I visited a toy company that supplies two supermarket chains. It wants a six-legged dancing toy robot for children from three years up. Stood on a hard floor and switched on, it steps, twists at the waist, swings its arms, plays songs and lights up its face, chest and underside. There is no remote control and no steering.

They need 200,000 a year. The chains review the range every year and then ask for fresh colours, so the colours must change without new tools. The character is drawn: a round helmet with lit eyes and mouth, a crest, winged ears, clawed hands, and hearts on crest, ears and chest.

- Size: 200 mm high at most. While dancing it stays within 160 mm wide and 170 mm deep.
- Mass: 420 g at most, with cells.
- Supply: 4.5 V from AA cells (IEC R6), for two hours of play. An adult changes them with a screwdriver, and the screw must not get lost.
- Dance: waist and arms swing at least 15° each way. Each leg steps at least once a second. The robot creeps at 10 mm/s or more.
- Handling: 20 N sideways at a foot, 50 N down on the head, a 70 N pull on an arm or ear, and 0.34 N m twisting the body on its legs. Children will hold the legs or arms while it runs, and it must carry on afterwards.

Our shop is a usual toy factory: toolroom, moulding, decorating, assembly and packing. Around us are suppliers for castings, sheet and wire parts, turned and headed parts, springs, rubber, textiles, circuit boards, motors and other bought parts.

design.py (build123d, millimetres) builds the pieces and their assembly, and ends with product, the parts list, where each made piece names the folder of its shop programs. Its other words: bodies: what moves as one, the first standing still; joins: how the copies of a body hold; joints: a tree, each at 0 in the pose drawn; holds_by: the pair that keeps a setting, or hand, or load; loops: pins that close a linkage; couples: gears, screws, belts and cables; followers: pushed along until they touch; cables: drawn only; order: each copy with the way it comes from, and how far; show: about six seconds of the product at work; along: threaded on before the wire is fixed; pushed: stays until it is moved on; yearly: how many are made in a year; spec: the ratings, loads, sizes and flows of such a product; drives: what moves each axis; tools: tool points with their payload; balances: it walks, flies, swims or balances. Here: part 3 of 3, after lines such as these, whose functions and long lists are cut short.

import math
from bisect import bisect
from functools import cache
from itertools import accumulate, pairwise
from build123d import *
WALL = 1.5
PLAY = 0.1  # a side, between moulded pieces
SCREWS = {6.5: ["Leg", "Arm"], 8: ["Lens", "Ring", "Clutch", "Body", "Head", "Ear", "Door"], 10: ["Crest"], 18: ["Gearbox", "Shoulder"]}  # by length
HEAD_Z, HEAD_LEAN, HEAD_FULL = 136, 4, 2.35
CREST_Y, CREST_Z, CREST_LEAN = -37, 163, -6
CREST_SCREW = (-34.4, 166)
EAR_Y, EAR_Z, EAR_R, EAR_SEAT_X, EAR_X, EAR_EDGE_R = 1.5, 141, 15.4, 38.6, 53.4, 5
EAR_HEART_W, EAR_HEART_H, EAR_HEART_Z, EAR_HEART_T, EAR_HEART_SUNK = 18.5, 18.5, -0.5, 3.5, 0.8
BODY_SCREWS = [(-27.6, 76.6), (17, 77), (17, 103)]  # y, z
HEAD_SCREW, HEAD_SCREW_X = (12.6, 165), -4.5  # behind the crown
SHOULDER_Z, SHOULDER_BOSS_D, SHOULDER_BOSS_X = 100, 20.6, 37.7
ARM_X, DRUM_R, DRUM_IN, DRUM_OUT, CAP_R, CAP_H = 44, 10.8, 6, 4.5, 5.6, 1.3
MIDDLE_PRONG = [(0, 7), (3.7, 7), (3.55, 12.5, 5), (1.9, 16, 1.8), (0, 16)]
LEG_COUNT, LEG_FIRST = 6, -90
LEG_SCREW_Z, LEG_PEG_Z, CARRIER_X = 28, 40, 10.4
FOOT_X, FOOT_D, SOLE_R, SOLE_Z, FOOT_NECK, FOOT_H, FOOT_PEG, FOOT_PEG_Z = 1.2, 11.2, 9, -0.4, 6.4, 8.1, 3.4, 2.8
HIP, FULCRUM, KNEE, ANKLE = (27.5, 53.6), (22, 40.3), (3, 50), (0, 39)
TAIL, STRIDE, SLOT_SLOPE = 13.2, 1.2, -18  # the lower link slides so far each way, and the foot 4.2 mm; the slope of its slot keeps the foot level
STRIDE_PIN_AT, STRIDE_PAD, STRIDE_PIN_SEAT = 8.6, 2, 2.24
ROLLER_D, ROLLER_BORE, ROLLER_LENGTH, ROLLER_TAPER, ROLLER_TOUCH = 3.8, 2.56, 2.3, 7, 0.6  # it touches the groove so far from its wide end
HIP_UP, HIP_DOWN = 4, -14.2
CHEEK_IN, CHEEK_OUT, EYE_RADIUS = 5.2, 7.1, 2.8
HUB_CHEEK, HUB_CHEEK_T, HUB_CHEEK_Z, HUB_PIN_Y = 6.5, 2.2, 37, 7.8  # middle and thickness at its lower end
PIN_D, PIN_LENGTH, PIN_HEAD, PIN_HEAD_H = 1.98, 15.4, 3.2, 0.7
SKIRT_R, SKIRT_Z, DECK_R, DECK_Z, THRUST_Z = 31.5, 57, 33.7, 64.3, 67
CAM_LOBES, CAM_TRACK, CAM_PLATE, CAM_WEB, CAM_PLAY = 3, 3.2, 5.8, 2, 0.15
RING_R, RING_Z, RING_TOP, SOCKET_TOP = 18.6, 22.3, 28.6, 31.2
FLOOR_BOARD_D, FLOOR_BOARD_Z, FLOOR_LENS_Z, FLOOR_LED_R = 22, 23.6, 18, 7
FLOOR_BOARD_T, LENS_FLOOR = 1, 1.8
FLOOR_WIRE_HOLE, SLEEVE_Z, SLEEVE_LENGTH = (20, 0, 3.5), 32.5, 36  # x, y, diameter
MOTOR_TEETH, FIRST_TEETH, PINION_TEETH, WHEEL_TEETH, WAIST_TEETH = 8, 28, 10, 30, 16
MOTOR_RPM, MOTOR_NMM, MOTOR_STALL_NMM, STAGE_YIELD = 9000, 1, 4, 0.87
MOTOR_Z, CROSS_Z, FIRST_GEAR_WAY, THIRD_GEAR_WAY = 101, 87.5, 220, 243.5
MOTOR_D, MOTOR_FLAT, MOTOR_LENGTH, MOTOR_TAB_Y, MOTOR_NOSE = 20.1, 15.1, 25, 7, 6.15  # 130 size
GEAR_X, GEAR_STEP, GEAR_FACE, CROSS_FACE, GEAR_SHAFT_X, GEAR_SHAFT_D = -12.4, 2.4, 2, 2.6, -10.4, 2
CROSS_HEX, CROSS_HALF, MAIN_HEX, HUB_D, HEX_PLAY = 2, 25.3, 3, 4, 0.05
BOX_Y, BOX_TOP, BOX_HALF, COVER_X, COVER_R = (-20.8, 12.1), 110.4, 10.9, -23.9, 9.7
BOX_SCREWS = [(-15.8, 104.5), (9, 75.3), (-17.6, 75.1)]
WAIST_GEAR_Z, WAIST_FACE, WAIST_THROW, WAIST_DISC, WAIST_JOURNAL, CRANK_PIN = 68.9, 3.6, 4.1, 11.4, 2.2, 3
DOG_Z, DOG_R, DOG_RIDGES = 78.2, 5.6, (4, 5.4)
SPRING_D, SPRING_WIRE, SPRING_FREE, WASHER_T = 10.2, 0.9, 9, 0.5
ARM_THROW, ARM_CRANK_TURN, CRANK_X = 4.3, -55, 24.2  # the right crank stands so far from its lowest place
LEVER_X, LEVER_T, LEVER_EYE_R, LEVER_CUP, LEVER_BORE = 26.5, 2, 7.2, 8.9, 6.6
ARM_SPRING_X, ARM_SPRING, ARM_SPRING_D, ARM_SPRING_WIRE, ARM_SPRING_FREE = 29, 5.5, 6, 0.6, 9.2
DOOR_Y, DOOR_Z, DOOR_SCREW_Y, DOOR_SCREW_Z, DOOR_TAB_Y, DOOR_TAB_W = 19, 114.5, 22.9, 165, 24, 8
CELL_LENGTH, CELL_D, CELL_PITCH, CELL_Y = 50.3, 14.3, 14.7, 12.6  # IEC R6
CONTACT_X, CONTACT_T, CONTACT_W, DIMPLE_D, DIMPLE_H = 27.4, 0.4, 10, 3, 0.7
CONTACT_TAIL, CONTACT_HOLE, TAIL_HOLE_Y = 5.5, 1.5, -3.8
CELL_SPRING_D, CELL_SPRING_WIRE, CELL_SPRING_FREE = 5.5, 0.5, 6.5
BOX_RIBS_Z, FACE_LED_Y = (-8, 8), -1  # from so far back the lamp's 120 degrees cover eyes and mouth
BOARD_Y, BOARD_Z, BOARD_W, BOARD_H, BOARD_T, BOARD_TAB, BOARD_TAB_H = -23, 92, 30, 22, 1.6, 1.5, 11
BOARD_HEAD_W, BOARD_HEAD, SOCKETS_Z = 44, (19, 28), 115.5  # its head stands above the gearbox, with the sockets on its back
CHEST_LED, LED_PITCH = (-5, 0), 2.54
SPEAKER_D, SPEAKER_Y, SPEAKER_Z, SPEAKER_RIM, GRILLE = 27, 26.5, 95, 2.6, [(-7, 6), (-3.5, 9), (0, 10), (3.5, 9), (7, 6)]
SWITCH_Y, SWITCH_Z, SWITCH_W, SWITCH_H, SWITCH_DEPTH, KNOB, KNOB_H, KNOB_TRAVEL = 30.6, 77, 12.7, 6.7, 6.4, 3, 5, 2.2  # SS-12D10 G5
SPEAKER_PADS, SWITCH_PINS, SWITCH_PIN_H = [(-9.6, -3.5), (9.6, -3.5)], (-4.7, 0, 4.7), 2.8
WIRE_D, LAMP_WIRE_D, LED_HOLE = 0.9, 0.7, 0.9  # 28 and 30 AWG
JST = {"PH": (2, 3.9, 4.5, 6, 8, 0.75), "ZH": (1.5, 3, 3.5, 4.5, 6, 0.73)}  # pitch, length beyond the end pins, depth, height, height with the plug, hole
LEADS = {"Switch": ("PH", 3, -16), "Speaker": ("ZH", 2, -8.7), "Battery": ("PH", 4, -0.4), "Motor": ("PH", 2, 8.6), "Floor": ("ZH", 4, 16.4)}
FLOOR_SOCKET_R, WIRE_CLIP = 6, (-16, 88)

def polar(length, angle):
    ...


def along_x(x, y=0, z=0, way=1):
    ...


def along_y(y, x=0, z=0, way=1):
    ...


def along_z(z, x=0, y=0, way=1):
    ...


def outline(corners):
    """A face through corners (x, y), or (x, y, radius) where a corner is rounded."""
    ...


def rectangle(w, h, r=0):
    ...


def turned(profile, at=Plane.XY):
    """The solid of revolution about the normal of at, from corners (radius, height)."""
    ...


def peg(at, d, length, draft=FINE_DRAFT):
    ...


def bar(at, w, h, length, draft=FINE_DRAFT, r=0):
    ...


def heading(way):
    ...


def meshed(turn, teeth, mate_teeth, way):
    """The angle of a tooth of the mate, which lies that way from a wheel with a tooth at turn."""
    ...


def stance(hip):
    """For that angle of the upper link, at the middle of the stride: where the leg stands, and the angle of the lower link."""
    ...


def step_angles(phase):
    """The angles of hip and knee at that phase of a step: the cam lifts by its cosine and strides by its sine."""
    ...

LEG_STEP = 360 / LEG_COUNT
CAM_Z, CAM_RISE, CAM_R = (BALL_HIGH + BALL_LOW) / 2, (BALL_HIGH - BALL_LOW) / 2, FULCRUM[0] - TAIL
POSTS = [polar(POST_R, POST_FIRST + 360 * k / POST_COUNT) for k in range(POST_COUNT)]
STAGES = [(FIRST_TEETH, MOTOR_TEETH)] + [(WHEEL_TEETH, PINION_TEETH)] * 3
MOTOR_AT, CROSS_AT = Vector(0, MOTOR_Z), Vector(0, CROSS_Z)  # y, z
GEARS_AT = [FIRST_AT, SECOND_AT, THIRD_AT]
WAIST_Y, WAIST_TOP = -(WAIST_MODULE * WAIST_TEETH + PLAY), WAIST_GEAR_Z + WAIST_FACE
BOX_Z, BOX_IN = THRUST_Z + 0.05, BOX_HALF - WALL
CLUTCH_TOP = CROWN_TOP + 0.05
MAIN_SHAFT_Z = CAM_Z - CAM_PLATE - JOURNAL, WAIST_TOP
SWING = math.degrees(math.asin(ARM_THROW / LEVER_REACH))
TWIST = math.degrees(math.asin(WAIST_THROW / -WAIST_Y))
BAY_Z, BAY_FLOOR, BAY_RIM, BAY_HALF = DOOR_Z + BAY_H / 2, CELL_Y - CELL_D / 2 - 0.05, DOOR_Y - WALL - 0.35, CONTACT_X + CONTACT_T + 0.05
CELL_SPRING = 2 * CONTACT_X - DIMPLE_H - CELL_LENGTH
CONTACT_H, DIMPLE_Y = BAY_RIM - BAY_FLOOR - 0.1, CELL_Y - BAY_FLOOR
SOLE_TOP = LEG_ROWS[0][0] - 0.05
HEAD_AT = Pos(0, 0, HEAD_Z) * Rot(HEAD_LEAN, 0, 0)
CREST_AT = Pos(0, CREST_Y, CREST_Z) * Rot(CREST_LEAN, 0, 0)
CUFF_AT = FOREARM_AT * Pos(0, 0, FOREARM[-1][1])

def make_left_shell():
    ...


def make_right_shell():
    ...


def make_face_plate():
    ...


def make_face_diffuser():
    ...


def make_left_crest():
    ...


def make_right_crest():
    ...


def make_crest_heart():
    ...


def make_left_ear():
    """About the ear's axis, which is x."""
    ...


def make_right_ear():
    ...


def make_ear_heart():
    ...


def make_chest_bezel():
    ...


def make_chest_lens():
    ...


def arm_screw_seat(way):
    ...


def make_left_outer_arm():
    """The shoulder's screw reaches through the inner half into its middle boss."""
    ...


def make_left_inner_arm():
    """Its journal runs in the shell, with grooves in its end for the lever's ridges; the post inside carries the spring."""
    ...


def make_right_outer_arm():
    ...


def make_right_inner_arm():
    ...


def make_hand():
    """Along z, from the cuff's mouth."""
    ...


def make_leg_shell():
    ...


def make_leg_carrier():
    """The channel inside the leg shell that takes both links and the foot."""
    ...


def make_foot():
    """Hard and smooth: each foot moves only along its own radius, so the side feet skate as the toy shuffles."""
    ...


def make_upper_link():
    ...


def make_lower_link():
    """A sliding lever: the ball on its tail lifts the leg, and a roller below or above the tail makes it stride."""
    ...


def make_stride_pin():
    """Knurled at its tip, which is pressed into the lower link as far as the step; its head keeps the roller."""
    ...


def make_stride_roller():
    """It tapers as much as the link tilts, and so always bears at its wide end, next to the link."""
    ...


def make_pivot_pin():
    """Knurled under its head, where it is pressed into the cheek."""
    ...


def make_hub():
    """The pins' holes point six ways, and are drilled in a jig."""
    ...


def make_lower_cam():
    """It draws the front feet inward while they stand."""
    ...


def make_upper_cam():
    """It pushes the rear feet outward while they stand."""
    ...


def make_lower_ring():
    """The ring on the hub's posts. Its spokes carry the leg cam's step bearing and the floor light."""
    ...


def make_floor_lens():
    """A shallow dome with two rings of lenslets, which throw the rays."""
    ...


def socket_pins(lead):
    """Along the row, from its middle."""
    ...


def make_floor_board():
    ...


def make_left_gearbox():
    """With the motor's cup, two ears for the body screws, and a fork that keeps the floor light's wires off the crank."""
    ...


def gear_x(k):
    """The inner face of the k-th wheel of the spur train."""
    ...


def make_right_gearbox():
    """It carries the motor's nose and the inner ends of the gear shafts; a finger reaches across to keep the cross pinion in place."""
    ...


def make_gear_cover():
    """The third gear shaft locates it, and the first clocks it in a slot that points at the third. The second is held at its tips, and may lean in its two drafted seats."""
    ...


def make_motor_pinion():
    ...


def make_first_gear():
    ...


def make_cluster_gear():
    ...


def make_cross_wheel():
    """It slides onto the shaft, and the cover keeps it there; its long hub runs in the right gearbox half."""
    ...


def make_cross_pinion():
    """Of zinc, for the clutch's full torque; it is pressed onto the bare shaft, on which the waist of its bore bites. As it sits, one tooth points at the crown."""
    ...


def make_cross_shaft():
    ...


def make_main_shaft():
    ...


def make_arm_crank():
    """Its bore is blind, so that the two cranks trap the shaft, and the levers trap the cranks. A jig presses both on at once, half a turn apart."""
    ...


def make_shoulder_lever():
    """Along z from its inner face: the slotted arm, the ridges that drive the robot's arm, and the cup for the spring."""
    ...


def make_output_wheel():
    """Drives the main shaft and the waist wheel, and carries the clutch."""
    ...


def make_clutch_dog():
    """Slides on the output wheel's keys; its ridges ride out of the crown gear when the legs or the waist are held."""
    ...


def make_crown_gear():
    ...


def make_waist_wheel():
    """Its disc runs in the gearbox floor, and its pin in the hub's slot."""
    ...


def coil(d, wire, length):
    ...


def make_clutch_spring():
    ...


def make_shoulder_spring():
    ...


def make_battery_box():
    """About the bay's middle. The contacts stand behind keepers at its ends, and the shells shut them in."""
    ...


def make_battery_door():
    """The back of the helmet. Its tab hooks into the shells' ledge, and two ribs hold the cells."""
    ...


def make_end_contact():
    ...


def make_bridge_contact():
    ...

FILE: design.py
def make_cell_spring():
    return coil(CELL_SPRING_D, CELL_SPRING_WIRE, CELL_SPRING)


def board_corners():
    w, h, tab = BOARD_W / 2, BOARD_H / 2, BOARD_TAB_H / 2
    right = [(w, -h), (w, -tab, 0.5), (w + BOARD_TAB, -tab), (w + BOARD_TAB, tab), (w, tab, 0.5), (w, BOARD_HEAD[0], 1), *((BOARD_HEAD_W / 2, y) for y in BOARD_HEAD)]
    return right + [(-x, *rest) for x, *rest in reversed(right)]


def make_main_board():
    with BuildPart() as board:
        with BuildSketch():
            add(outline(board_corners()))
            with Locations(CHEST_LED), GridLocations(LED_PITCH, 0, 2, 1):
                Circle(LED_HOLE / 2, mode=Mode.SUBTRACT)
            for lead, (series, _, x) in LEADS.items():
                with Locations([(x + pin, SOCKETS_Z - BOARD_Z) for pin in socket_pins(lead)]):
                    Circle(JST[series][-1] / 2, mode=Mode.SUBTRACT)
        extrude(amount=BOARD_T)
    return board.part


# ---- Bought parts

def revolved(profile):
    with BuildPart() as part:
        revolve(Plane.XZ * outline(profile), Axis.Z)
    return part.part


def make_screw(length):
    return revolved([(0, -length), (0.25, -length), (1.15, 1.84 - length), (1.15, 0), (2.2, 0), (2.2, 1.1), (1.45, 1.91), (0, 1.91)])


def make_washer():
    return revolved([(1.35, 0), (3, 0), (3, WASHER_T), (1.35, WASHER_T)])


def make_keeper_washer():
    """It grips the thread of the door's screw, which so stays in the door."""
    return revolved([(1.15, 0), (2.2, 0), (2.2, WASHER_T), (1.15, WASHER_T)])


def make_wire_sleeve():
    return revolved([(1.1, 0), (1.7, 0), (1.7, SLEEVE_LENGTH), (1.1, SLEEVE_LENGTH)])


def make_gear_shaft():
    return revolved([(0, 0), (0.8, 0), (1, 0.2), (1, 13.8), (0.8, 14), (0, 14)])


def make_cell():
    r = CELL_D / 2
    return revolved([(0, 0), (r - 0.4, 0), (r, 0.5), (r, 48.6), (r - 0.4, 49.1), (2.55, 49.1), (2.55, CELL_LENGTH), (0, CELL_LENGTH)])


def make_motor():
    with BuildPart() as motor:
        with BuildSketch():
            Circle(MOTOR_D / 2)
            Rectangle(MOTOR_D, MOTOR_FLAT, mode=Mode.INTERSECT)
        extrude(amount=-MOTOR_LENGTH)
        add([peg(Plane.XY, MOTOR_NOSE, 1.6, 0), peg(along_z(-MOTOR_LENGTH, way=-1), 10, 2, 0),
             *(bar(along_z(-MOTOR_LENGTH, x, way=-1), 0.4, 2, 4, 0) for x in (-MOTOR_TAB_Y, MOTOR_TAB_Y))])
        add(peg(along_z(2, way=-1), 2.06, MOTOR_LENGTH + 3, 0), mode=Mode.SUBTRACT)
    return motor.part


def make_motor_shaft():
    return revolved([(0, -MOTOR_LENGTH - 0.9), (1, -MOTOR_LENGTH - 0.9), (1, 9.3), (0.8, 9.5), (0, 9.5)])


def make_motor_capacitor():
    """A disc whose leads reach the motor's two tabs."""
    with BuildPart() as disc:
        add([turned([(0, 0), (2.5, 0, 0.9), (2.5, 2, 0.9), (0, 2)]), peg(along_x(0.2 - MOTOR_TAB_Y, 0, 1), 0.5, 2 * MOTOR_TAB_Y - 0.4, 0)])
    return disc.part


def make_led():
    with BuildPart() as led:
        revolve(Plane.XZ * outline([(0, 0), (2.9, 0), (2.9, 1), (2.4, 1), (2.4, 4.8, 2.3), (0, 4.8)]), Axis.Z)
        add([peg(along_z(0, x, way=-1), 0.6, 2.8, 0) for x in (-LED_PITCH / 2, LED_PITCH / 2)])
    return led.part


def make_speaker():
    r = SPEAKER_D / 2
    with BuildPart() as speaker:
        revolve(Plane.XZ * outline([(0, -0.6), (4, -1.2), (r - 1.2, -0.5), (r - 1.2, 0), (r, 0), (r, -SPEAKER_RIM), (7.4, -SPEAKER_RIM), (7.4, -4.8), (0, -4.8)]), Axis.Z)
        add([bar(along_z(-SPEAKER_RIM, x, y, -1), 2, 3, 0.4, 0) for x, y in SPEAKER_PADS])
    return speaker.part


def make_switch():
    with BuildPart() as switch:
        Box(SWITCH_W, SWITCH_H, SWITCH_DEPTH, align=(Align.CENTER, Align.CENTER, Align.MAX))
        Box(KNOB + KNOB_TRAVEL, KNOB + PLAY, 2, align=(Align.CENTER, Align.CENTER, Align.MAX), mode=Mode.SUBTRACT)
        add([bar(along_z(-SWITCH_DEPTH, x, way=-1), 0.8, 1.3, SWITCH_PIN_H, 0) for x in SWITCH_PINS])
    return switch.part


def make_switch_knob():
    with BuildPart() as knob:
        extrude(Pos(0, 0, -1.95) * rectangle(KNOB, KNOB), KNOB_H + 1.95)
        chamfer(knob.edges().group_by(Axis.Z)[-1], 0.4)
    return knob.part


def socket_floor(lead, lying=False):
    """The underside of a socket's housing, which stands on its board or lies on it with its mouth toward y."""
    return along_y(-0.75, z=JST[LEADS[lead][0]][2] / 2) if lying else Plane.XY


def make_socket(lead, lying=False):
    (_, more, depth, height, _, _), pins, at = JST[LEADS[lead][0]], socket_pins(lead), socket_floor(lead, lying)
    length = 2 * pins[-1] + more
    with BuildPart() as socket:
        add(bar(at, length, depth, height, 0))
        add([bar(at.offset(1.5), length - 1, depth - 1, height, 0), at * bar(along_z(1.5, 0, depth / 2), 1.4, 1.2, height, 0)], mode=Mode.SUBTRACT)
        add([peg(along_z(1, x, way=-1), 0.5, 3.4, 0) for x in pins] + [at * peg(along_z(1, x), 0.5, height - 2, 0) for x in pins])
    return socket.part


def make_plug(lead):
    """As it sits in an upright socket; its rib runs in the socket's keyway, and its contacts grip the pins."""
    (_, more, depth, height, mated, _), pins = JST[LEADS[lead][0]], socket_pins(lead)
    length = 2 * pins[-1] + more
    with BuildPart() as plug:
        add([bar(along_z(1.5), length - 1.1, depth - 1.1, mated - 1.5, 0), bar(along_z(1.6, 0, depth / 4), 1.2, depth / 2, mated - 1.6, 0), bar(along_z(mated - 0.8), length, depth, 0.8, 0)])
        add([peg(along_z(1.5, x), 0.47, height - 2, 0) for x in pins], mode=Mode.SUBTRACT)
    return plug.part


# ---- Where everything stands

SIDES = {"Left": 1, "Right": -1}
LEGS = range(1, LEG_COUNT + 1)
LEG_WAYS = {n: LEG_FIRST + LEG_STEP * (n - 1) for n in LEGS}
HIPS = {n: HIP_DOWN if n % 2 else HIP_UP for n in LEGS}  # one tripod stands while the other is lifted
FRONT_LEGS = [n for n in LEGS if polar(1, LEG_WAYS[n]).Y < 0]
LEVERS = {n: stance(HIPS[n])[1] for n in LEGS}
LEG_AT = {n: Rot(0, 0, LEG_WAYS[n]) * stance(HIPS[n])[0] for n in LEGS}
CRANK_TURNS = {1: ARM_CRANK_TURN + 180, -1: ARM_CRANK_TURN}
CRANK_PINS = {s: CROSS_AT + polar(ARM_THROW, turn - 90) for s, turn in CRANK_TURNS.items()}
ARM_TURNS = {s: heading(pin - Vector(0, SHOULDER_Z)) + 90 for s, pin in CRANK_PINS.items()}
ARM_AT = {s: Pos(s * ARM_X, 0, SHOULDER_Z) * Rot(turn, 0, 0) for s, turn in ARM_TURNS.items()}
MAIN_TURN = Rot(0, 0, LEG_FIRST + 360 / CAM_LOBES)
MOTOR_PLACE = along_x(-BOX_IN, 0, MOTOR_Z, -1).location
BOARD_AT = along_y(BOARD_Y, 0, BOARD_Z, -1).location
SOCKET_AT = {lead: along_y(BOARD_Y, x, SOCKETS_Z).location for lead, (_, _, x) in LEADS.items()}
FLOOR_SOCKET_AT = Pos(FLOOR_SOCKET_R, 0, FLOOR_BOARD_Z) * Rot(0, 0, -90)
FLOOR_PLUG_AT = FLOOR_SOCKET_AT * socket_floor("Floor", True).location
CELL_ROWS = [(CELL_PITCH, 1), (0, -1), (-CELL_PITCH, 1)]  # height in the bay, and the side of the cap


def on_hub(n, pivot, angle=0):
    """The place of a link of leg n on that pivot of the hub."""
    return Rot(0, 0, LEG_WAYS[n]) * Pos(pivot[0], 0, pivot[1]) * Rot(0, -angle, 0)


def pivots(n):
    """Hip, fulcrum, knee and ankle of leg n."""
    return [on_hub(n, HIP), on_hub(n, FULCRUM), *(LEG_AT[n] * Pos(x, 0, z) for x, z in (KNEE, ANKLE))]


def stride_place(n):
    """The pad of leg n's roller, which points into the lower cam for a front leg, and into the upper for a rear one."""
    side = -1 if n in FRONT_LEGS else 1
    return on_hub(n, FULCRUM, LEVERS[n]) * along_z(side * STRIDE_PAD, -STRIDE_PIN_AT, way=side).location


def across(side, x, at, turn=0):
    """A place on a shaft along x that faces outward on that side, turned about +x."""
    return along_x(side * x, at.X, at.Y, side).location * Rot(0, 0, side * turn)


def train_turns():
    """How each wheel of the spur train stands so that it meshes, from the motor to the cross shaft."""
    centres, turns = [MOTOR_AT, *GEARS_AT, CROSS_AT], [ARM_CRANK_TURN]
    for k, (wheel, pinion) in reversed(list(enumerate(STAGES))):
        turns.insert(0, meshed(turns[0], wheel, pinion, heading(centres[k] - centres[k + 1])) % 360)
    return turns


def in_bay(side, z, x=CONTACT_X + CONTACT_T):
    """A place at one end of the battery bay that faces the cells."""
    return Plane((side * x, BAY_FLOOR, BAY_Z + z), x_dir=(0, 0, side), z_dir=(-side, 0, 0)).location


TURNS = train_turns()

if __name__ == "__main__":
    short_screw, screw, crest_screw, long_screw = (make_screw(length) for length in SCREWS)
    leg_shell, leg_carrier, foot, pivot_pin = make_leg_shell(), make_leg_carrier(), make_foot(), make_pivot_pin()
    upper_link, lower_link, stride_pin, stride_roller = make_upper_link(), make_lower_link(), make_stride_pin(), make_stride_roller()
    ear_heart, hand, cluster_gear, gear_shaft = make_ear_heart(), make_hand(), make_cluster_gear(), make_gear_shaft()
    arm_crank, shoulder_lever, end_contact, bridge_contact = make_arm_crank(), make_shoulder_lever(), make_end_contact(), make_bridge_contact()
    cell_spring, cell, led, washer, shoulder_spring, floor_plug = make_cell_spring(), make_cell(), make_led(), make_washer(), make_shoulder_spring(), make_plug("Floor")
    assembly = Compound(children=[
        Location() * make_hub(),  # Hub-1
        Pos(*FLOOR_WIRE_HOLE[:2], SLEEVE_Z) * make_wire_sleeve(),  # Wire sleeve-1
        Location() * make_lower_ring(),  # Lower ring-1
        *[along_z(RING_TOP - WALL, p.X, p.Y, -1).location * screw for p in POSTS],  # Ring screw
        Location() * make_floor_lens(),  # Floor lens-1
        along_z(FLOOR_BOARD_Z, way=-1).location * make_floor_board(),  # Floor board-1
        along_z(FLOOR_BOARD_Z - FLOOR_BOARD_T - LENS_FLOOR, way=-1).location * screw,  # Lens screw-1
        *[on_hub(n, HIP, HIPS[n]) * upper_link for n in LEGS],  # Upper link
        *[on_hub(n, FULCRUM, LEVERS[n]) * lower_link for n in LEGS],  # Lower link
        *[stride_place(n) * Pos(0, 0, ROLLER_LENGTH + PLAY) * stride_pin for n in LEGS],  # Stride pin
        *[stride_place(n) * Pos(0, 0, PLAY / 2) * stride_roller for n in LEGS],  # Stride roller
        *[at * along_y(y).location * pivot_pin for n in LEGS for at, y in zip(pivots(n), (HUB_PIN_Y, HUB_PIN_Y, CHEEK_OUT, CHEEK_OUT))],  # Pivot pin
        *[LEG_AT[n] * leg_carrier for n in LEGS],  # Leg carrier
        *[LEG_AT[n] * leg_shell for n in LEGS],  # Leg shell
        *[LEG_AT[n] * Pos(FOOT_X, 0, 0) * foot for n in LEGS],  # Foot
        *[LEG_AT[n] * along_x(CARRIER_X - WALL, 0, LEG_SCREW_Z, -1).location * short_screw for n in LEGS],  # Leg screw
        Pos(0, 0, CAM_Z) * MAIN_TURN * make_lower_cam(),  # Lower cam-1
        Pos(0, 0, CAM_Z) * MAIN_TURN * Rot(0, 0, 180 / CAM_LOBES) * Rot(180, 0, 0) * make_upper_cam(),  # Upper cam-1
        Pos(0, 0, MAIN_SHAFT_Z[0] + 0.1) * MAIN_TURN * make_main_shaft(),  # Main shaft-1
        MAIN_TURN * make_output_wheel(),  # Output wheel-1
        Pos(0, 0, WAIST_TOP) * make_clutch_spring(),  # Clutch spring-1
        Pos(0, 0, DOG_Z) * MAIN_TURN * make_clutch_dog(),  # Clutch dog-1
        Location() * make_crown_gear(),  # Crown gear-1
        Pos(0, 0, CLUTCH_TOP) * washer,  # Clutch washer-1
        Pos(0, 0, CLUTCH_TOP + WASHER_T) * screw,  # Clutch screw-1
        Pos(0, WAIST_Y, 0) * make_waist_wheel(),  # Waist wheel-1
        Location() * make_left_gearbox(),  # Left gearbox-1
        Location() * make_right_gearbox(),  # Right gearbox-1
        Location() * make_gear_cover(),  # Gear cover-1
        *[along_x(-BOX_HALF - WALL, y, z, -1).location * long_screw for y, z in BOX_SCREWS],  # Gearbox screw
        MOTOR_PLACE * make_motor(),  # Motor-1
        MOTOR_PLACE * make_motor_shaft(),  # Motor shaft-1
        across(-1, -GEAR_X - 0.8, MOTOR_AT, TURNS[0]) * make_motor_pinion(),  # Motor pinion-1
        MOTOR_PLACE * Pos(0, 0, -MOTOR_LENGTH - 4.2) * make_motor_capacitor(),  # Motor capacitor-1
        *[across(-1, -GEAR_SHAFT_X, at) * gear_shaft for at in GEARS_AT],  # Gear shaft
        across(-1, -gear_x(0), GEARS_AT[0], TURNS[1]) * make_first_gear(),  # First gear-1
        *[across(-1, -gear_x(k), GEARS_AT[k], TURNS[k + 1]) * cluster_gear for k in (1, 2)],  # Cluster gear
        across(-1, -gear_x(3), CROSS_AT, ARM_CRANK_TURN) * make_cross_wheel(),  # Cross wheel-1
        across(1, BOX_IN - 0.2, CROSS_AT, ARM_CRANK_TURN) * make_cross_pinion(),  # Cross pinion-1
        across(1, -CROSS_HALF, CROSS_AT, ARM_CRANK_TURN) * make_cross_shaft(),  # Cross shaft-1
        *[across(s, CRANK_X, CROSS_AT, turn) * arm_crank for s, turn in CRANK_TURNS.items()],  # Arm crank
        *[across(s, LEVER_X, Vector(0, SHOULDER_Z), turn) * shoulder_lever for s, turn in ARM_TURNS.items()],  # Shoulder lever
        *[along_x(s * ARM_SPRING_X, 0, SHOULDER_Z, s).location * shoulder_spring for s in ARM_AT],  # Shoulder spring
        *[along_x(s * ARM_SPRING_X, 0, SHOULDER_Z, -s).location * washer for s in ARM_AT],  # Shoulder washer
        *[along_x(s * (ARM_SPRING_X - WASHER_T), 0, SHOULDER_Z, -s).location * long_screw for s in ARM_AT],  # Shoulder screw
        ARM_AT[1] * make_left_inner_arm(),  # Left inner arm-1
        ARM_AT[1] * make_left_outer_arm(),  # Left outer arm-1
        ARM_AT[-1] * make_right_inner_arm(),  # Right inner arm-1
        ARM_AT[-1] * make_right_outer_arm(),  # Right outer arm-1
        *[at * arm_screw_seat(-s).offset(WALL).location * short_screw for s, at in ARM_AT.items()],  # Arm screw
        *[at * CUFF_AT * hand for at in ARM_AT.values()],  # Hand
        Location() * make_left_shell(),  # Left shell-1
        Location() * make_right_shell(),  # Right shell-1
        *[along_x((BOX_IN if y > 0 else 0) - WALL, y, z, -1).location * screw for y, z in BODY_SCREWS],  # Body screw
        along_x(HEAD_SCREW_X - WALL, *HEAD_SCREW, -1).location * screw,  # Head screw-1
        Location() * make_chest_lens(),  # Chest lens-1
        Location() * make_chest_bezel(),  # Chest bezel-1
        HEAD_AT * make_face_plate(),  # Face plate-1
        HEAD_AT * make_face_diffuser(),  # Face diffuser-1
        Location() * make_left_crest(),  # Left crest-1
        Location() * make_right_crest(),  # Right crest-1
        along_x(-2 * WALL, *CREST_SCREW, -1).location * crest_screw,  # Crest screw-1
        CREST_AT * make_crest_heart(),  # Crest heart-1
        Pos(0, EAR_Y, EAR_Z) * make_left_ear(),  # Left ear-1
        Pos(0, EAR_Y, EAR_Z) * make_right_ear(),  # Right ear-1
        *[along_x(s * (EAR_X - EAR_HEART_SUNK), EAR_Y, EAR_Z + EAR_HEART_Z, s).location * ear_heart for s in SIDES.values()],  # Ear heart
        *[along_x(s * (EAR_SEAT_X - WALL), EAR_Y, EAR_Z, -s).location * screw for s in SIDES.values()],  # Ear screw
        Pos(0, 0, BAY_Z) * make_battery_box(),  # Battery box-1
        *[in_bay(s, s * CELL_PITCH) * end_contact for s in SIDES.values()],  # End contact
        *[in_bay(s, -s * CELL_PITCH / 2) * bridge_contact for s in SIDES.values()],  # Bridge contact
        *[in_bay(-s, z, CONTACT_X) * Pos(0, DIMPLE_Y, 0) * cell_spring for z, s in CELL_ROWS],  # Cell spring
        *[along_x(s * (CELL_SPRING - CONTACT_X), CELL_Y, BAY_Z + z, s).location * cell for z, s in CELL_ROWS],  # Cell
        Location() * make_battery_door(),  # Battery door-1
        along_y(DOOR_SCREW_Y + WALL, 0, DOOR_SCREW_Z).location * screw,  # Door screw-1
        along_y(DOOR_SCREW_Y, 0, DOOR_SCREW_Z, -1).location * make_keeper_washer(),  # Keeper washer-1
        BOARD_AT * make_main_board(),  # Main board-1
        SOCKET_AT["Switch"] * make_socket("Switch"),  # Switch socket-1

        SOCKET_AT["Switch"] * make_plug("Switch"),  # Switch plug-1
        SOCKET_AT["Speaker"] * make_socket("Speaker"),  # Speaker socket-1
        SOCKET_AT["Speaker"] * make_plug("Speaker"),  # Speaker plug-1
        SOCKET_AT["Battery"] * make_socket("Battery"),  # Battery socket-1
        SOCKET_AT["Battery"] * make_plug("Battery"),  # Battery plug-1
        SOCKET_AT["Motor"] * make_socket("Motor"),  # Motor socket-1
        SOCKET_AT["Motor"] * make_plug("Motor"),  # Motor plug-1
        SOCKET_AT["Floor"] * make_socket("Floor"),  # Floor socket-1
        FLOOR_SOCKET_AT * make_socket("Floor", True),  # Light socket-1
        *[at * floor_plug for at in (SOCKET_AT["Floor"], FLOOR_PLUG_AT)],  # Floor plug
        BOARD_AT * Pos(*CHEST_LED, BOARD_T) * led,  # Chest lamp-1
        along_y(FACE_LED_Y, 0, BAY_Z, -1).location * led,  # Face lamp-1
        along_y(SPEAKER_Y, 0, SPEAKER_Z).location * make_speaker(),  # Speaker-1
        along_y(SWITCH_Y, 0, SWITCH_Z).location * make_switch(),  # Switch-1
        along_y(SWITCH_Y, KNOB_TRAVEL / 2, SWITCH_Z).location * make_switch_knob(),  # Switch knob-1
    ])


# ---- The product

PINK, TEAL, WHITE, BLACK = "#ec7fb2 plastic", "#66c6c6 plastic", "white plastic", "black plastic"
NATURAL, ACETAL, UP, DOWN, LEFT, RIGHT, FRONT, BACK = "#efeadb plastic", "acetal (POM)", [0, 0, 1], [0, 0, -1], [1, 0, 0], [-1, 0, 0], [0, -1, 0], [0, 1, 0]
SHAFT_STEEL = "free-cutting steel 11SMnPb30"
MADE = [("ABS", PINK, ["Left shell", "Right shell", "Battery door", "Battery box", "Leg shell", "Ear heart"]),
        ("ABS", TEAL, ["Left crest", "Right crest", "Left ear", "Right ear", "Chest bezel", "Left inner arm", "Left outer arm", "Right inner arm", "Right outer arm"]),
        ("ABS", WHITE, ["Hand", "Crest heart", "Left gearbox", "Right gearbox", "Gear cover"]),
        ("ABS", BLACK, ["Face plate", "Hub", "Lower ring", "Leg carrier", "Upper link"]),
        ("PS", "clear", ["Chest lens", "Floor lens"]), ("PS", WHITE, ["Face diffuser"]),
        (ACETAL, BLACK, ["Lower link", "Foot"]), ("PA6", BLACK, ["Lower cam", "Upper cam"]), ("zinc", "zinc", ["Cross pinion"]),
        (ACETAL, NATURAL, ["First gear", "Cluster gear", "Cross wheel", "Output wheel", "Crown gear", "Arm crank"]),
        ("PA6", NATURAL, ["Motor pinion", "Clutch dog", "Waist wheel", "Shoulder lever"]),
        ("cold-heading steel C10C", "blackened steel", ["Pivot pin", "Stride pin"]), ("brass C260", "brass", ["Stride roller"]), (SHAFT_STEEL, "steel", ["Main shaft", "Cross shaft"]),
        ("steel DC01", "nickel", ["End contact", "Bridge contact"]), ("spring steel", "nickel", ["Cell spring"]), ("spring steel", "steel", ["Clutch spring", "Shoulder spring"]),
        ("FR4", "green plastic", ["Main board", "Floor board"])]
MOTOR_NAME, LAMP_NAME, SWITCH_NAME = "130 size DC motor 3-6 V, 9000 rpm, 0.3 A", "colour-cycling LED 4.8 mm straw hat, 120 deg, 20 mA", "slide switch SS-12D10 G5, 3 A 30 V DC"
CAMS = ["Lower cam-1", "Upper cam-1"]
SOCKETS, PLUGS = ([f"{lead} {part}-1" for lead in LEADS] for part in ("socket", "plug"))
RATIO = WHEEL_TEETH / PINION_TEETH
GEARING = math.prod(wheel / pinion for wheel, pinion in STAGES)
TORQUE_GAIN = GEARING * STAGE_YIELD ** len(STAGES) / 1000  # N m at the cross shaft for each N mm of the motor


def copies(name, count):
    return [f"{name}-{n}" for n in range(1, count + 1)]


def xyz(v):
    return [round(c, 4) for c in (v.position if isinstance(v, Location) else v)]


def leg_way(n, turn=0):
    return xyz(polar(1, LEG_WAYS[n] + turn))


def pins(n):
    return [f"Pivot pin-{4 * (n - 1) + k}" for k in range(1, 5)]


def hinge(name, on, moves, at, axis, *limits):
    return {"name": name, "type": "hinge", "on": on, "moves": moves, "at": xyz(at), "axis": axis, **({"range": [round(a, 1) for a in limits]} if limits else {})}


def roller_way(n):
    return xyz(Plane(stride_place(n)).z_dir)


def leg_joints(n):
    """The cams set the ranges; hip and knee have the play of the pins and of the roller in its groove besides."""
    hip, fulcrum, knee, _ = pivots(n)
    axis, drawn, step = leg_way(n, -90), step_angles(0 if HIPS[n] == HIP_DOWN else 180), zip(*(step_angles(phase) for phase in range(0, 360, 5)))
    hips, knees = ((min(angles) - now - slack, max(angles) - now + slack) for angles, now, slack in zip(step, drawn, (0.3, 2)))
    turns = [round(stance(h)[1] - LEVERS[n], 1) for h in (HIP_DOWN, HIP_UP)]
    slot = (on_hub(n, FULCRUM, SLOT_SLOPE) * Pos(1, 0, 0)).position - fulcrum.position
    return [{"name": f"lever {n}", "type": "turn-slide", "on": "hub", "moves": f"lower link {n}", "at": xyz(fulcrum), "axis": xyz(slot), "about": axis,
             "range": {"slide": [-STRIDE, STRIDE], "turn": turns}},
            hinge(f"hip {n}", "hub", f"upper link {n}", hip, axis, *hips), hinge(f"knee {n}", f"upper link {n}", f"leg {n}", knee, axis, *knees),
            hinge(f"roller {n}", f"lower link {n}", f"roller {n}", stride_place(n), roller_way(n))]


def put(names, way=None, travel=0):
    return {"put": [names] if isinstance(names, str) else names, **({"from": way, "travel": travel} if way else {})}


def group(name, *steps):
    return {"group": name, "steps": list(steps)}


def leg_way_of(n, local):
    return xyz((LEG_AT[n] * Pos(local)).position - LEG_AT[n].position)


def leg_steps():
    """The links are pinned to the bare hub, each from the side where no link is yet. The last fulcrum pin is brought in from below,
    and the first link swings up on its own pin to let the ram reach it."""
    steps, press = [], lambda n, *which: put([pins(n)[k] for k in which], leg_way(n, 90), 18)
    for n in LEGS:
        steps += [group(f"lever {n}", put(f"Lower link-{n}"), put(f"Stride roller-{n}", roller_way(n), 5), put(f"Stride pin-{n}", roller_way(n), 10)), put(f"@lever {n}", DOWN, 30),
                  press(n, 1) if n < LEG_COUNT else {"put": [pins(n)[1]], "path": [xyz(polar(PIN_LENGTH + PLAY, LEG_WAYS[n] + 90)), [0, 0, -30]]}]
    for n in LEGS:
        steps += [put(f"Upper link-{n}", leg_way(n), 20), press(n, 0)]
    for n in LEGS:
        steps += [group(f"leg {n}", put(f"Leg carrier-{n}"), put(f"Foot-{n}", leg_way_of(n, DOWN), 10)), put(f"@leg {n}", leg_way(n), 20), press(n, 2, 3)]
    for n in LEGS:
        steps += [put(f"Leg shell-{n}", leg_way_of(n, LEFT), 30), put(f"Leg screw-{n}", leg_way_of(n, RIGHT), 16)]
    return steps


def shell_steps(side, n):
    """A shell with its ear and arm."""
    out, inward = [SIDES[side], 0, 0], [-SIDES[side], 0, 0]
    return [group(f"{side} arm", put(f"{side} inner arm-1"), put(f"Hand-{n}", out, 30), put(f"{side} outer arm-1", out, 20), put(f"Arm screw-{n}", inward, 20)),
            group(f"{side} side", put(f"{side} shell-1"), put(f"{side} ear-1", out, 15), put(f"Ear screw-{n}", inward, 50), put(f"Ear heart-{n}", out, 10),
                  put(f"Shoulder lever-{n}", inward, 50), put(f"@{side} arm", out, 30), *(put(f"Shoulder {part}-{n}", inward, 50) for part in ("spring", "washer", "screw")))]


def wire(colour, *spots, d=WIRE_D):
    """Through points of the torso, or ("hub", point)."""
    return {"d": d, "finish": f"{colour} plastic", "through": [["hub", xyz(spot[1])] if spot[0] == "hub" else ["torso", xyz(spot)] for spot in map(tuple, spots)]}


def from_plug(lead, k, at=None):
    """Straight out of the k-th contact of that lead's plug."""
    return [tuple(((at or SOCKET_AT[lead]) * Pos(-socket_pins(lead)[k], 0, JST[LEADS[lead][0]][4] + out)).position) for out in (0, 2)]


def down_the_back(x):
    """Between gearbox and battery box, and down between the screw wells and the speaker."""
    return [(x, 0, BOX_TOP + 1.5), (x, 15.5, BOX_TOP + 1.3), (x, 21, 108), (x, 21.7, 101)]


def to_switch(k):
    x, pin = k * WIRE_D - 12.6, SWITCH_PINS[k]
    return [*down_the_back(x), (x, 21.7, 88 + k), (pin - 4, 21.7, 82 + k), (pin, SWITCH_Y - SWITCH_DEPTH - SWITCH_PIN_H + 0.4, SWITCH_Z + 0.65)]


def to_contact(side):
    x, y, z = (in_bay(side, side * CELL_PITCH) * Pos(0, TAIL_HOLE_Y, CONTACT_T)).position
    return [(side * 12, -6, 117), (x - side * 9, y - 3.5, z - 4), (x - side * 4, y - 1, z - 0.5), (x, y, z)]


def to_floor(k):
    """Two by two: down through the gearbox's fork, round a slack loop for the waist, and through the sleeve in the hub's deck.
    Pin 1 goes to pin 1 (red, green, blue, plus); the side-entry socket counts its pins from the other end."""
    u, v, hole = (k // 2 - 0.5) * LAMP_WIRE_D, (k % 2 - 0.5) * LAMP_WIRE_D, FLOOR_WIRE_HOLE[0]
    torso = [(16.4, -13.4, 112), (14, WIRE_CLIP[0], 102), *((12.4, WIRE_CLIP[0], WIRE_CLIP[1] + up) for up in (3, -3)), (16, -17, 77), (19.5, -14, 72.5), (21, -8, 76)]
    hub = [(hole + 0.5, -2, 76), *((hole, 0, z) for z in (SLEEVE_Z + SLEEVE_LENGTH + 1, DECK_Z, SLEEVE_Z + 4, SLEEVE_Z)), (hole - 1.2, 0, RING_TOP + 1.8), (hole - 4, 0, RING_TOP + 0.6)]
    return [*from_plug("Floor", k), *((x + u, y + v, z) for x, y, z in torso), *(("hub", (x + v, y + u, z)) for x, y, z in hub), *(("hub", spot) for spot in from_plug("Floor", -1 - k, FLOOR_PLUG_AT)[::-1])]


product = {
    "name": "Six-legged dancing toy robot",
    "yearly": 200000,
    "pieces": {
        **{name: {"folder": name.lower().replace(" ", "_"), "material": material, "finish": finish} for material, finish, names in MADE for name in names},
        **{f"{name} screw": {"bought": f"TAPPING 2.3x{length}"} for length, names in SCREWS.items() for name in names},
        **{f"{name} washer": {"bought": "ISO7089 M2.5"} for name in ("Clutch", "Shoulder")},
        "Keeper washer": {"bought": "nylon retaining washer for a 2.3 screw, 4.4 x 0.5", "material": "PA6", "finish": NATURAL, "grams": 0.01},
        "Gear shaft": {"bought": "ISO2338 2x14"},
        "Cell": {"bought": "CELL AA", "grams": 23},
        "Wire sleeve": {"bought": "PVC cable sleeve 3.4 x 2.2, 36 long", "material": "PVC", "finish": BLACK, "grams": 0.26},
        "Motor": {"bought": MOTOR_NAME, "material": "steel", "finish": "zinc steel", "grams": 16},
        "Motor shaft": {"bought": MOTOR_NAME, "material": "steel", "finish": "steel", "grams": 0.9},
        "Motor capacitor": {"bought": "ceramic disc capacitor 100 nF 50 V", "material": "ceramic", "finish": "orange plastic", "grams": 0.2},
        **{f"{name} lamp": {"bought": LAMP_NAME, "material": "epoxy", "finish": "clear", "grams": 0.3} for name in ("Chest", "Face")},
        "Speaker": {"bought": "speaker 27 mm, 8 ohm 0.5 W", "material": "steel", "finish": "zinc steel", "grams": 6},
        **{f"{lead} socket": {"bought": f"JST {series} socket, {ways} ways, top entry", "material": "PA6", "finish": NATURAL, "grams": 0.15} for lead, (series, ways, _) in LEADS.items()},
        **{f"{lead} plug": {"bought": f"JST {series} keyed plug, {ways} ways, crimped", "material": "PA6", "finish": NATURAL, "grams": 0.1} for lead, (series, ways, _) in LEADS.items()},
        "Light socket": {"bought": "JST ZH socket, 4 ways, side entry", "material": "PA6", "finish": NATURAL, "grams": 0.15},
        "Switch": {"bought": SWITCH_NAME, "material": "steel", "finish": "zinc steel", "grams": 1.3},
        "Switch knob": {"bought": SWITCH_NAME, "material": ACETAL, "finish": BLACK, "grams": 0.1}},
    "bodies": {
        "hub": ["Hub-1"],
        "torso": [*(f"{side} {name}-1" for side in SIDES for name in ("shell", "gearbox", "crest", "ear")), *copies("Body screw", 3), *copies("Gearbox screw", 3), *SOCKETS, *PLUGS,
                  *(f"{name}-1" for name in ("Gear cover", "Motor", "Motor capacitor", "Chest lens", "Chest bezel", "Face plate", "Face diffuser", "Head screw", "Crest screw", "Crest heart",
                                             "Battery box", "Battery door", "Door screw", "Keeper washer", "Main board", "Chest lamp", "Face lamp", "Speaker", "Switch")),
                  *(c for name in ("Ear heart", "Ear screw", "End contact", "Bridge contact") for c in copies(name, 2)),
                  *(c for name in ("Gear shaft", "Cell spring", "Cell") for c in copies(name, 3))],
        "main shaft": ["Main shaft-1", *CAMS, "Output wheel-1", "Clutch spring-1", "Clutch dog-1", "Crown gear-1", "Clutch washer-1", "Clutch screw-1"],
        "waist wheel": ["Waist wheel-1"],
        "cross shaft": ["Cross shaft-1", "Cross wheel-1", "Cross pinion-1", *copies("Arm crank", 2)],
        "third gear": ["Cluster gear-2"], "second gear": ["Cluster gear-1"], "first gear": ["First gear-1"], "rotor": ["Motor shaft-1", "Motor pinion-1"],
        "knob": ["Switch knob-1"],
        **{f"{side.lower()} arm": [f"{side} inner arm-1", f"{side} outer arm-1", *(f"{name}-{n}" for name in ("Hand", "Arm screw", "Shoulder lever", "Shoulder spring", "Shoulder washer", "Shoulder screw"))]
           for n, side in enumerate(SIDES, 1)},
        **{f"upper link {n}": [f"Upper link-{n}"] for n in LEGS},
        **{f"lower link {n}": [f"Lower link-{n}", f"Stride pin-{n}"] for n in LEGS},
        **{f"roller {n}": [f"Stride roller-{n}"] for n in LEGS},
        **{f"leg {n}": [f"Leg carrier-{n}", f"Leg shell-{n}", f"Foot-{n}", f"Leg screw-{n}", *pins(n)[2:]] for n in LEGS}},
    "joins": [
        *([pin, "Hub-1" if k < 2 else f"Leg carrier-{n}", "press"] for n in LEGS for k, pin in enumerate(pins(n))),
        *([f"{part}-{n}", f"{seat}-{n}", "press"] for n in LEGS for part, seat in (("Foot", "Leg carrier"), ("Stride pin", "Lower link"))),
        *([wheel, "Cross shaft-1", "press"] for wheel in ("Cross pinion-1", *copies("Arm crank", 2))),
        ["Motor pinion-1", "Motor shaft-1", "press"], ["Face lamp-1", "Battery box-1", "glue"], ["Wire sleeve-1", "Hub-1", "glue"],
        ["Motor capacitor-1", "Motor-1", "solder"], ["Chest lamp-1", "Main board-1", "solder"], ["Light socket-1", "Floor board-1", "solder"],
        *([socket, "Main board-1", "solder"] for socket in SOCKETS), *([plug, socket, "press"] for plug, socket in zip([*PLUGS, "Floor plug-2"], [*SOCKETS, "Light socket-1"])),
        ["Cell spring-1", "Bridge contact-2", "solder"], ["Cell spring-2", "Bridge contact-1", "solder"], ["Cell spring-3", "End contact-2", "solder"],
        # The bezel lies over the seam, and is prised off before the body is opened
        ["Crest heart-1", "Left crest-1", "glue"], ["Chest bezel-1", "Left shell-1", "glue"],
        *([f"Ear heart-{n}", f"{side} ear-1", "glue"] for n, side in enumerate(SIDES, 1))],
    "joints": [
        hinge("waist", "hub", "torso", (0, 0, THRUST_Z), UP, -TWIST, TWIST),
        hinge("main shaft", "torso", "main shaft", (0, 0, THRUST_Z), UP),
        hinge("waist wheel", "torso", "waist wheel", (0, WAIST_Y, WAIST_GEAR_Z), UP),
        hinge("dance", "torso", "cross shaft", (0, 0, CROSS_Z), LEFT),
        *(hinge(name, "torso", name, (gear_x(k), at.X, at.Y), LEFT) for k, (name, at) in enumerate(zip(("first gear", "second gear", "third gear"), GEARS_AT))),
        hinge("rotor", "torso", "rotor", MOTOR_PLACE, LEFT),
        *(hinge(f"{side.lower()} shoulder", "torso", f"{side.lower()} arm", (s * SHOULDER_BOSS_X, 0, SHOULDER_Z), LEFT, -SWING - ARM_TURNS[s], SWING - ARM_TURNS[s]) for side, s in SIDES.items()),
        *(joint for n in LEGS for joint in leg_joints(n)),
        {"name": "switch", "type": "slide", "on": "torso", "moves": "knob", "at": [0, SWITCH_Y, SWITCH_Z], "axis": RIGHT, "range": [0, KNOB_TRAVEL], "holds_by": ["Switch-1", "Switch knob-1"]}],
    "loops": [
        {"type": "slot", "between": ["hub", "waist wheel"], "at": [0, WAIST_Y - WAIST_THROW, DECK_Z], "axis": UP, "along": BACK},
        *({"type": "slot", "between": [f"{side.lower()} arm", "cross shaft"], "at": xyz((s * (LEVER_X + LEVER_T / 2), CRANK_PINS[s].X, CRANK_PINS[s].Y)), "axis": LEFT,
           "along": xyz(Vector(DOWN).rotate(Axis.X, ARM_TURNS[s]))} for side, s in SIDES.items()),
        *({"between": [f"lower link {n}", f"leg {n}"], "at": xyz(pivots(n)[3]), "axis": leg_way(n, -90)} for n in LEGS)],
    "couples": [
        {"follows": "waist wheel", "drive": "main shaft", "ratio": -1, "between": ["Waist wheel-1", "Output wheel-1"]},
        {"follows": "main shaft", "drive": "dance", "ratio": 1 / RATIO, "between": ["Crown gear-1", "Cross pinion-1"]},
        {"follows": "third gear", "drive": "dance", "ratio": -RATIO, "between": ["Cluster gear-2", "Cross wheel-1"]},
        {"follows": "second gear", "drive": "third gear", "ratio": -RATIO, "between": ["Cluster gear-1", "Cluster gear-2"]},
        {"follows": "first gear", "drive": "second gear", "ratio": -RATIO, "between": ["First gear-1", "Cluster gear-1"]},
        {"follows": "rotor", "drive": "first gear", "ratio": -FIRST_TEETH / MOTOR_TEETH, "between": ["Motor pinion-1", "First gear-1"]}],
    "followers": [*({"joint": f"lever {n}.slide", "between": [f"Stride roller-{n}", CAMS[n not in FRONT_LEGS]], "pushed": True} for n in LEGS),
                  *({"joint": f"lever {n}.turn", "between": [f"Lower link-{n}", *CAMS], "pushed": True} for n in LEGS)],
    "drives": [{"joint": "dance", "by": ["Motor-1", "Motor shaft-1"], "rated": round(MOTOR_NMM * TORQUE_GAIN, 3), "peak": round(MOTOR_STALL_NMM * TORQUE_GAIN, 3), "speed": round(6 * MOTOR_RPM / GEARING)}],
    "tools": [{"on": f"Hand-{n}", "at": xyz(at * CUFF_AT * Pos(0, 0, MIDDLE_PRONG[-1][1])), "payload_kg": 0} for n, at in enumerate(ARM_AT.values(), 1)],
    "balances": True,
    # One rail: three AA cells, 4.5 V, 0.5 A at full load and 1.5 A at stall, through the red and black wires of the battery plug (2 A). Its plus runs through the
    # switch (3 A, red pair), which stops everything, to a 0.75 A resettable fuse and a polarity guard. Controller and bridges work down to 2 V, under the 2.4 V of a start on spent cells.
    # Motor: a bridge of 4 A MOSFETs, which brakes before each reversal, yellow pair, with 100 nF on its tabs. Speaker: a bridge of emitter followers, 0.5 W, white pair.
    # Chest lamp: on the board, 17 mA at most. Face lamp: the same, green pair of the battery plug. Floor board: three lamps of 12 mA, each on its own pin of the controller, four black wires.
    # Each lead is soldered to its unit on the bench. The floor lead's contacts are threaded through the sleeve before they are clicked into its lower plug.
    "cables": [
        wire("red", *from_plug("Battery", 3), *to_contact(1)),
        wire("black", *from_plug("Battery", 0), *to_contact(-1)),
        *(wire("green", *from_plug("Battery", k), (x, -5, 118), (x, 1, BAY_Z - 9), (x, 2.2, BAY_Z - 3), (x * 1.25, FACE_LED_Y + 2.4, BAY_Z - 0.3)) for k, x in ((1, -1), (2, 1))),
        *(wire("red", *from_plug("Switch", k), *to_switch(k)) for k in range(2)),
        *(wire("white", *from_plug("Speaker", k), *down_the_back(x), (x, 21.6, SPEAKER_Z + z + 3.5), (x, SPEAKER_Y - SPEAKER_RIM - 0.4, SPEAKER_Z + z)) for k, (x, z) in enumerate(SPEAKER_PADS)),
        *(wire("yellow", *from_plug("Motor", k), (14, y - 3, 112.2), (21, y - 1, 111), (24, y, 106), (23, y, 102), (MOTOR_LENGTH - BOX_IN + 4, y, MOTOR_Z)) for k, y in enumerate((MOTOR_TAB_Y, -MOTOR_TAB_Y))),
        *(wire("black", *to_floor(k), d=LAMP_WIRE_D) for k in range(4))],
    "order": [
        group("clutch", put("Output wheel-1"), put("Clutch spring-1", UP, 15), put("Clutch dog-1", UP, 12), put("Crown gear-1", UP, 8), put("Clutch washer-1", UP, 5), put("Clutch screw-1", UP, 12),
              put("Waist wheel-1", DOWN, 15)),
        group("motor", put(["Motor-1", "Motor shaft-1"]), put("Motor pinion-1", RIGHT, 10)),
        group("cross shaft", put("Cross shaft-1"), put("Cross pinion-1", LEFT, 22)),
        group("gearbox", put("Left gearbox-1"), put("@cross shaft", RIGHT, 40), put("@clutch", RIGHT, 40), put("@motor", RIGHT, 40), put("Motor capacitor-1", LEFT, 10),
              put("Right gearbox-1", RIGHT, 40), put(copies("Gear shaft", 3), RIGHT, 15), *(put(wheel, RIGHT, 20) for wheel in ("First gear-1", *copies("Cluster gear", 2), "Cross wheel-1")),
              put("Gear cover-1", RIGHT, 20), put(copies("Gearbox screw", 3), RIGHT, 35), put("Arm crank-1", LEFT, 10), put("Arm crank-2", RIGHT, 10)),
        group("battery box", put("Battery box-1"), put([*copies("End contact", 2), *copies("Bridge contact", 2)], BACK, 20),
              *({"put": [f"Cell spring-{n}"], "path": [[3 * s, 0, 0], [0, 15, 0]]} for n, (_, s) in enumerate(CELL_ROWS, 1)), put("Face lamp-1", FRONT, 10)),
        group("face", put("Face plate-1"), put("Face diffuser-1", xyz(Vector(BACK).rotate(Axis.X, HEAD_LEAN)), 8)),
        group("board", put("Main board-1"), put("Chest lamp-1", FRONT, 6), put(SOCKETS, BACK, 6)),
        group("floor light", put("Floor board-1"), put("Light socket-1", UP, 6), put("Floor plug-2", LEFT, 8)),
        *(step for n, side in enumerate(SIDES, 1) for step in shell_steps(side, n)),
        put("Hub-1"), put("Wire sleeve-1", UP, 40), put("@gearbox", UP, 15), put("Main shaft-1", DOWN, 50), put("Upper cam-1", DOWN, 30),
        put("@Left side", LEFT, 60), put("@battery box", RIGHT, 50), put("@board", RIGHT, 50), put("Speaker-1", RIGHT, 50), put(["Switch-1", "Switch knob-1"], RIGHT, 50),
        {"put": PLUGS, "path": [[0, 6, 0], [-60, 0, 0]]}, put("@face", RIGHT, 50), put("@Right side", RIGHT, 60), put([*copies("Body screw", 3), "Head screw-1"], RIGHT, 50),
        put("Left crest-1", LEFT, 40), put("Right crest-1", RIGHT, 40), put("Crest screw-1", RIGHT, 35), put("Crest heart-1", xyz(Vector(FRONT).rotate(Axis.X, CREST_LEAN)), 8),
        put("Chest lens-1", FRONT, 10), put("Chest bezel-1", FRONT, 10),
        *leg_steps(),
        put("Lower cam-1", DOWN, 25), put("Lower ring-1", DOWN, 35), put(copies("Ring screw", 3), DOWN, 30), put("@floor light", DOWN, 25), put("Floor lens-1", DOWN, 25), put("Lens screw-1", DOWN, 25),
        put(copies("Cell", 3), BACK, 30), put("Keeper washer-1", BACK, 10), {"put": ["Battery door-1"], "path": [[0, 0, 3], [0, 30, 0]]}, put("Door screw-1", BACK, 20)],
    "show": [{"move": {"switch": KNOB_TRAVEL}, "seconds": 0.3}, {"light": True, "seconds": 0.3}, {"move": {"dance": 2160}, "seconds": 3.8, "steady": True},
             {"move": {"dance": 1080}, "seconds": 1.9, "steady": True}],
    "spec": {"size": [130, 140, 180], "grams": 360, "volts": 4.5,  # the mass, with cells, is an estimate
             # A grip round the legs, a child's hand on the head, and the pull and twist that toys are tried with
             "loads": [{"on": "Foot-1", "newtons": 20, "way": BACK, "at": xyz(LEG_AT[1] * Pos(FOOT_X + FOOT_D / 2, 0, SOLE_TOP))},
                       {"on": "Left shell-1", "newtons": 50, "way": DOWN, "at": [3, -10, 179]}, {"on": "Left outer arm-1", "newtons": 70, "way": LEFT, "at": [ARM_X + DRUM_OUT, 0, SHOULDER_Z]},
                       {"on": "Left ear-1", "newtons": 70, "way": LEFT, "at": [EAR_X, EAR_Y, EAR_Z + 10]}, {"joint": "waist", "newton_metres": 0.34}]}}
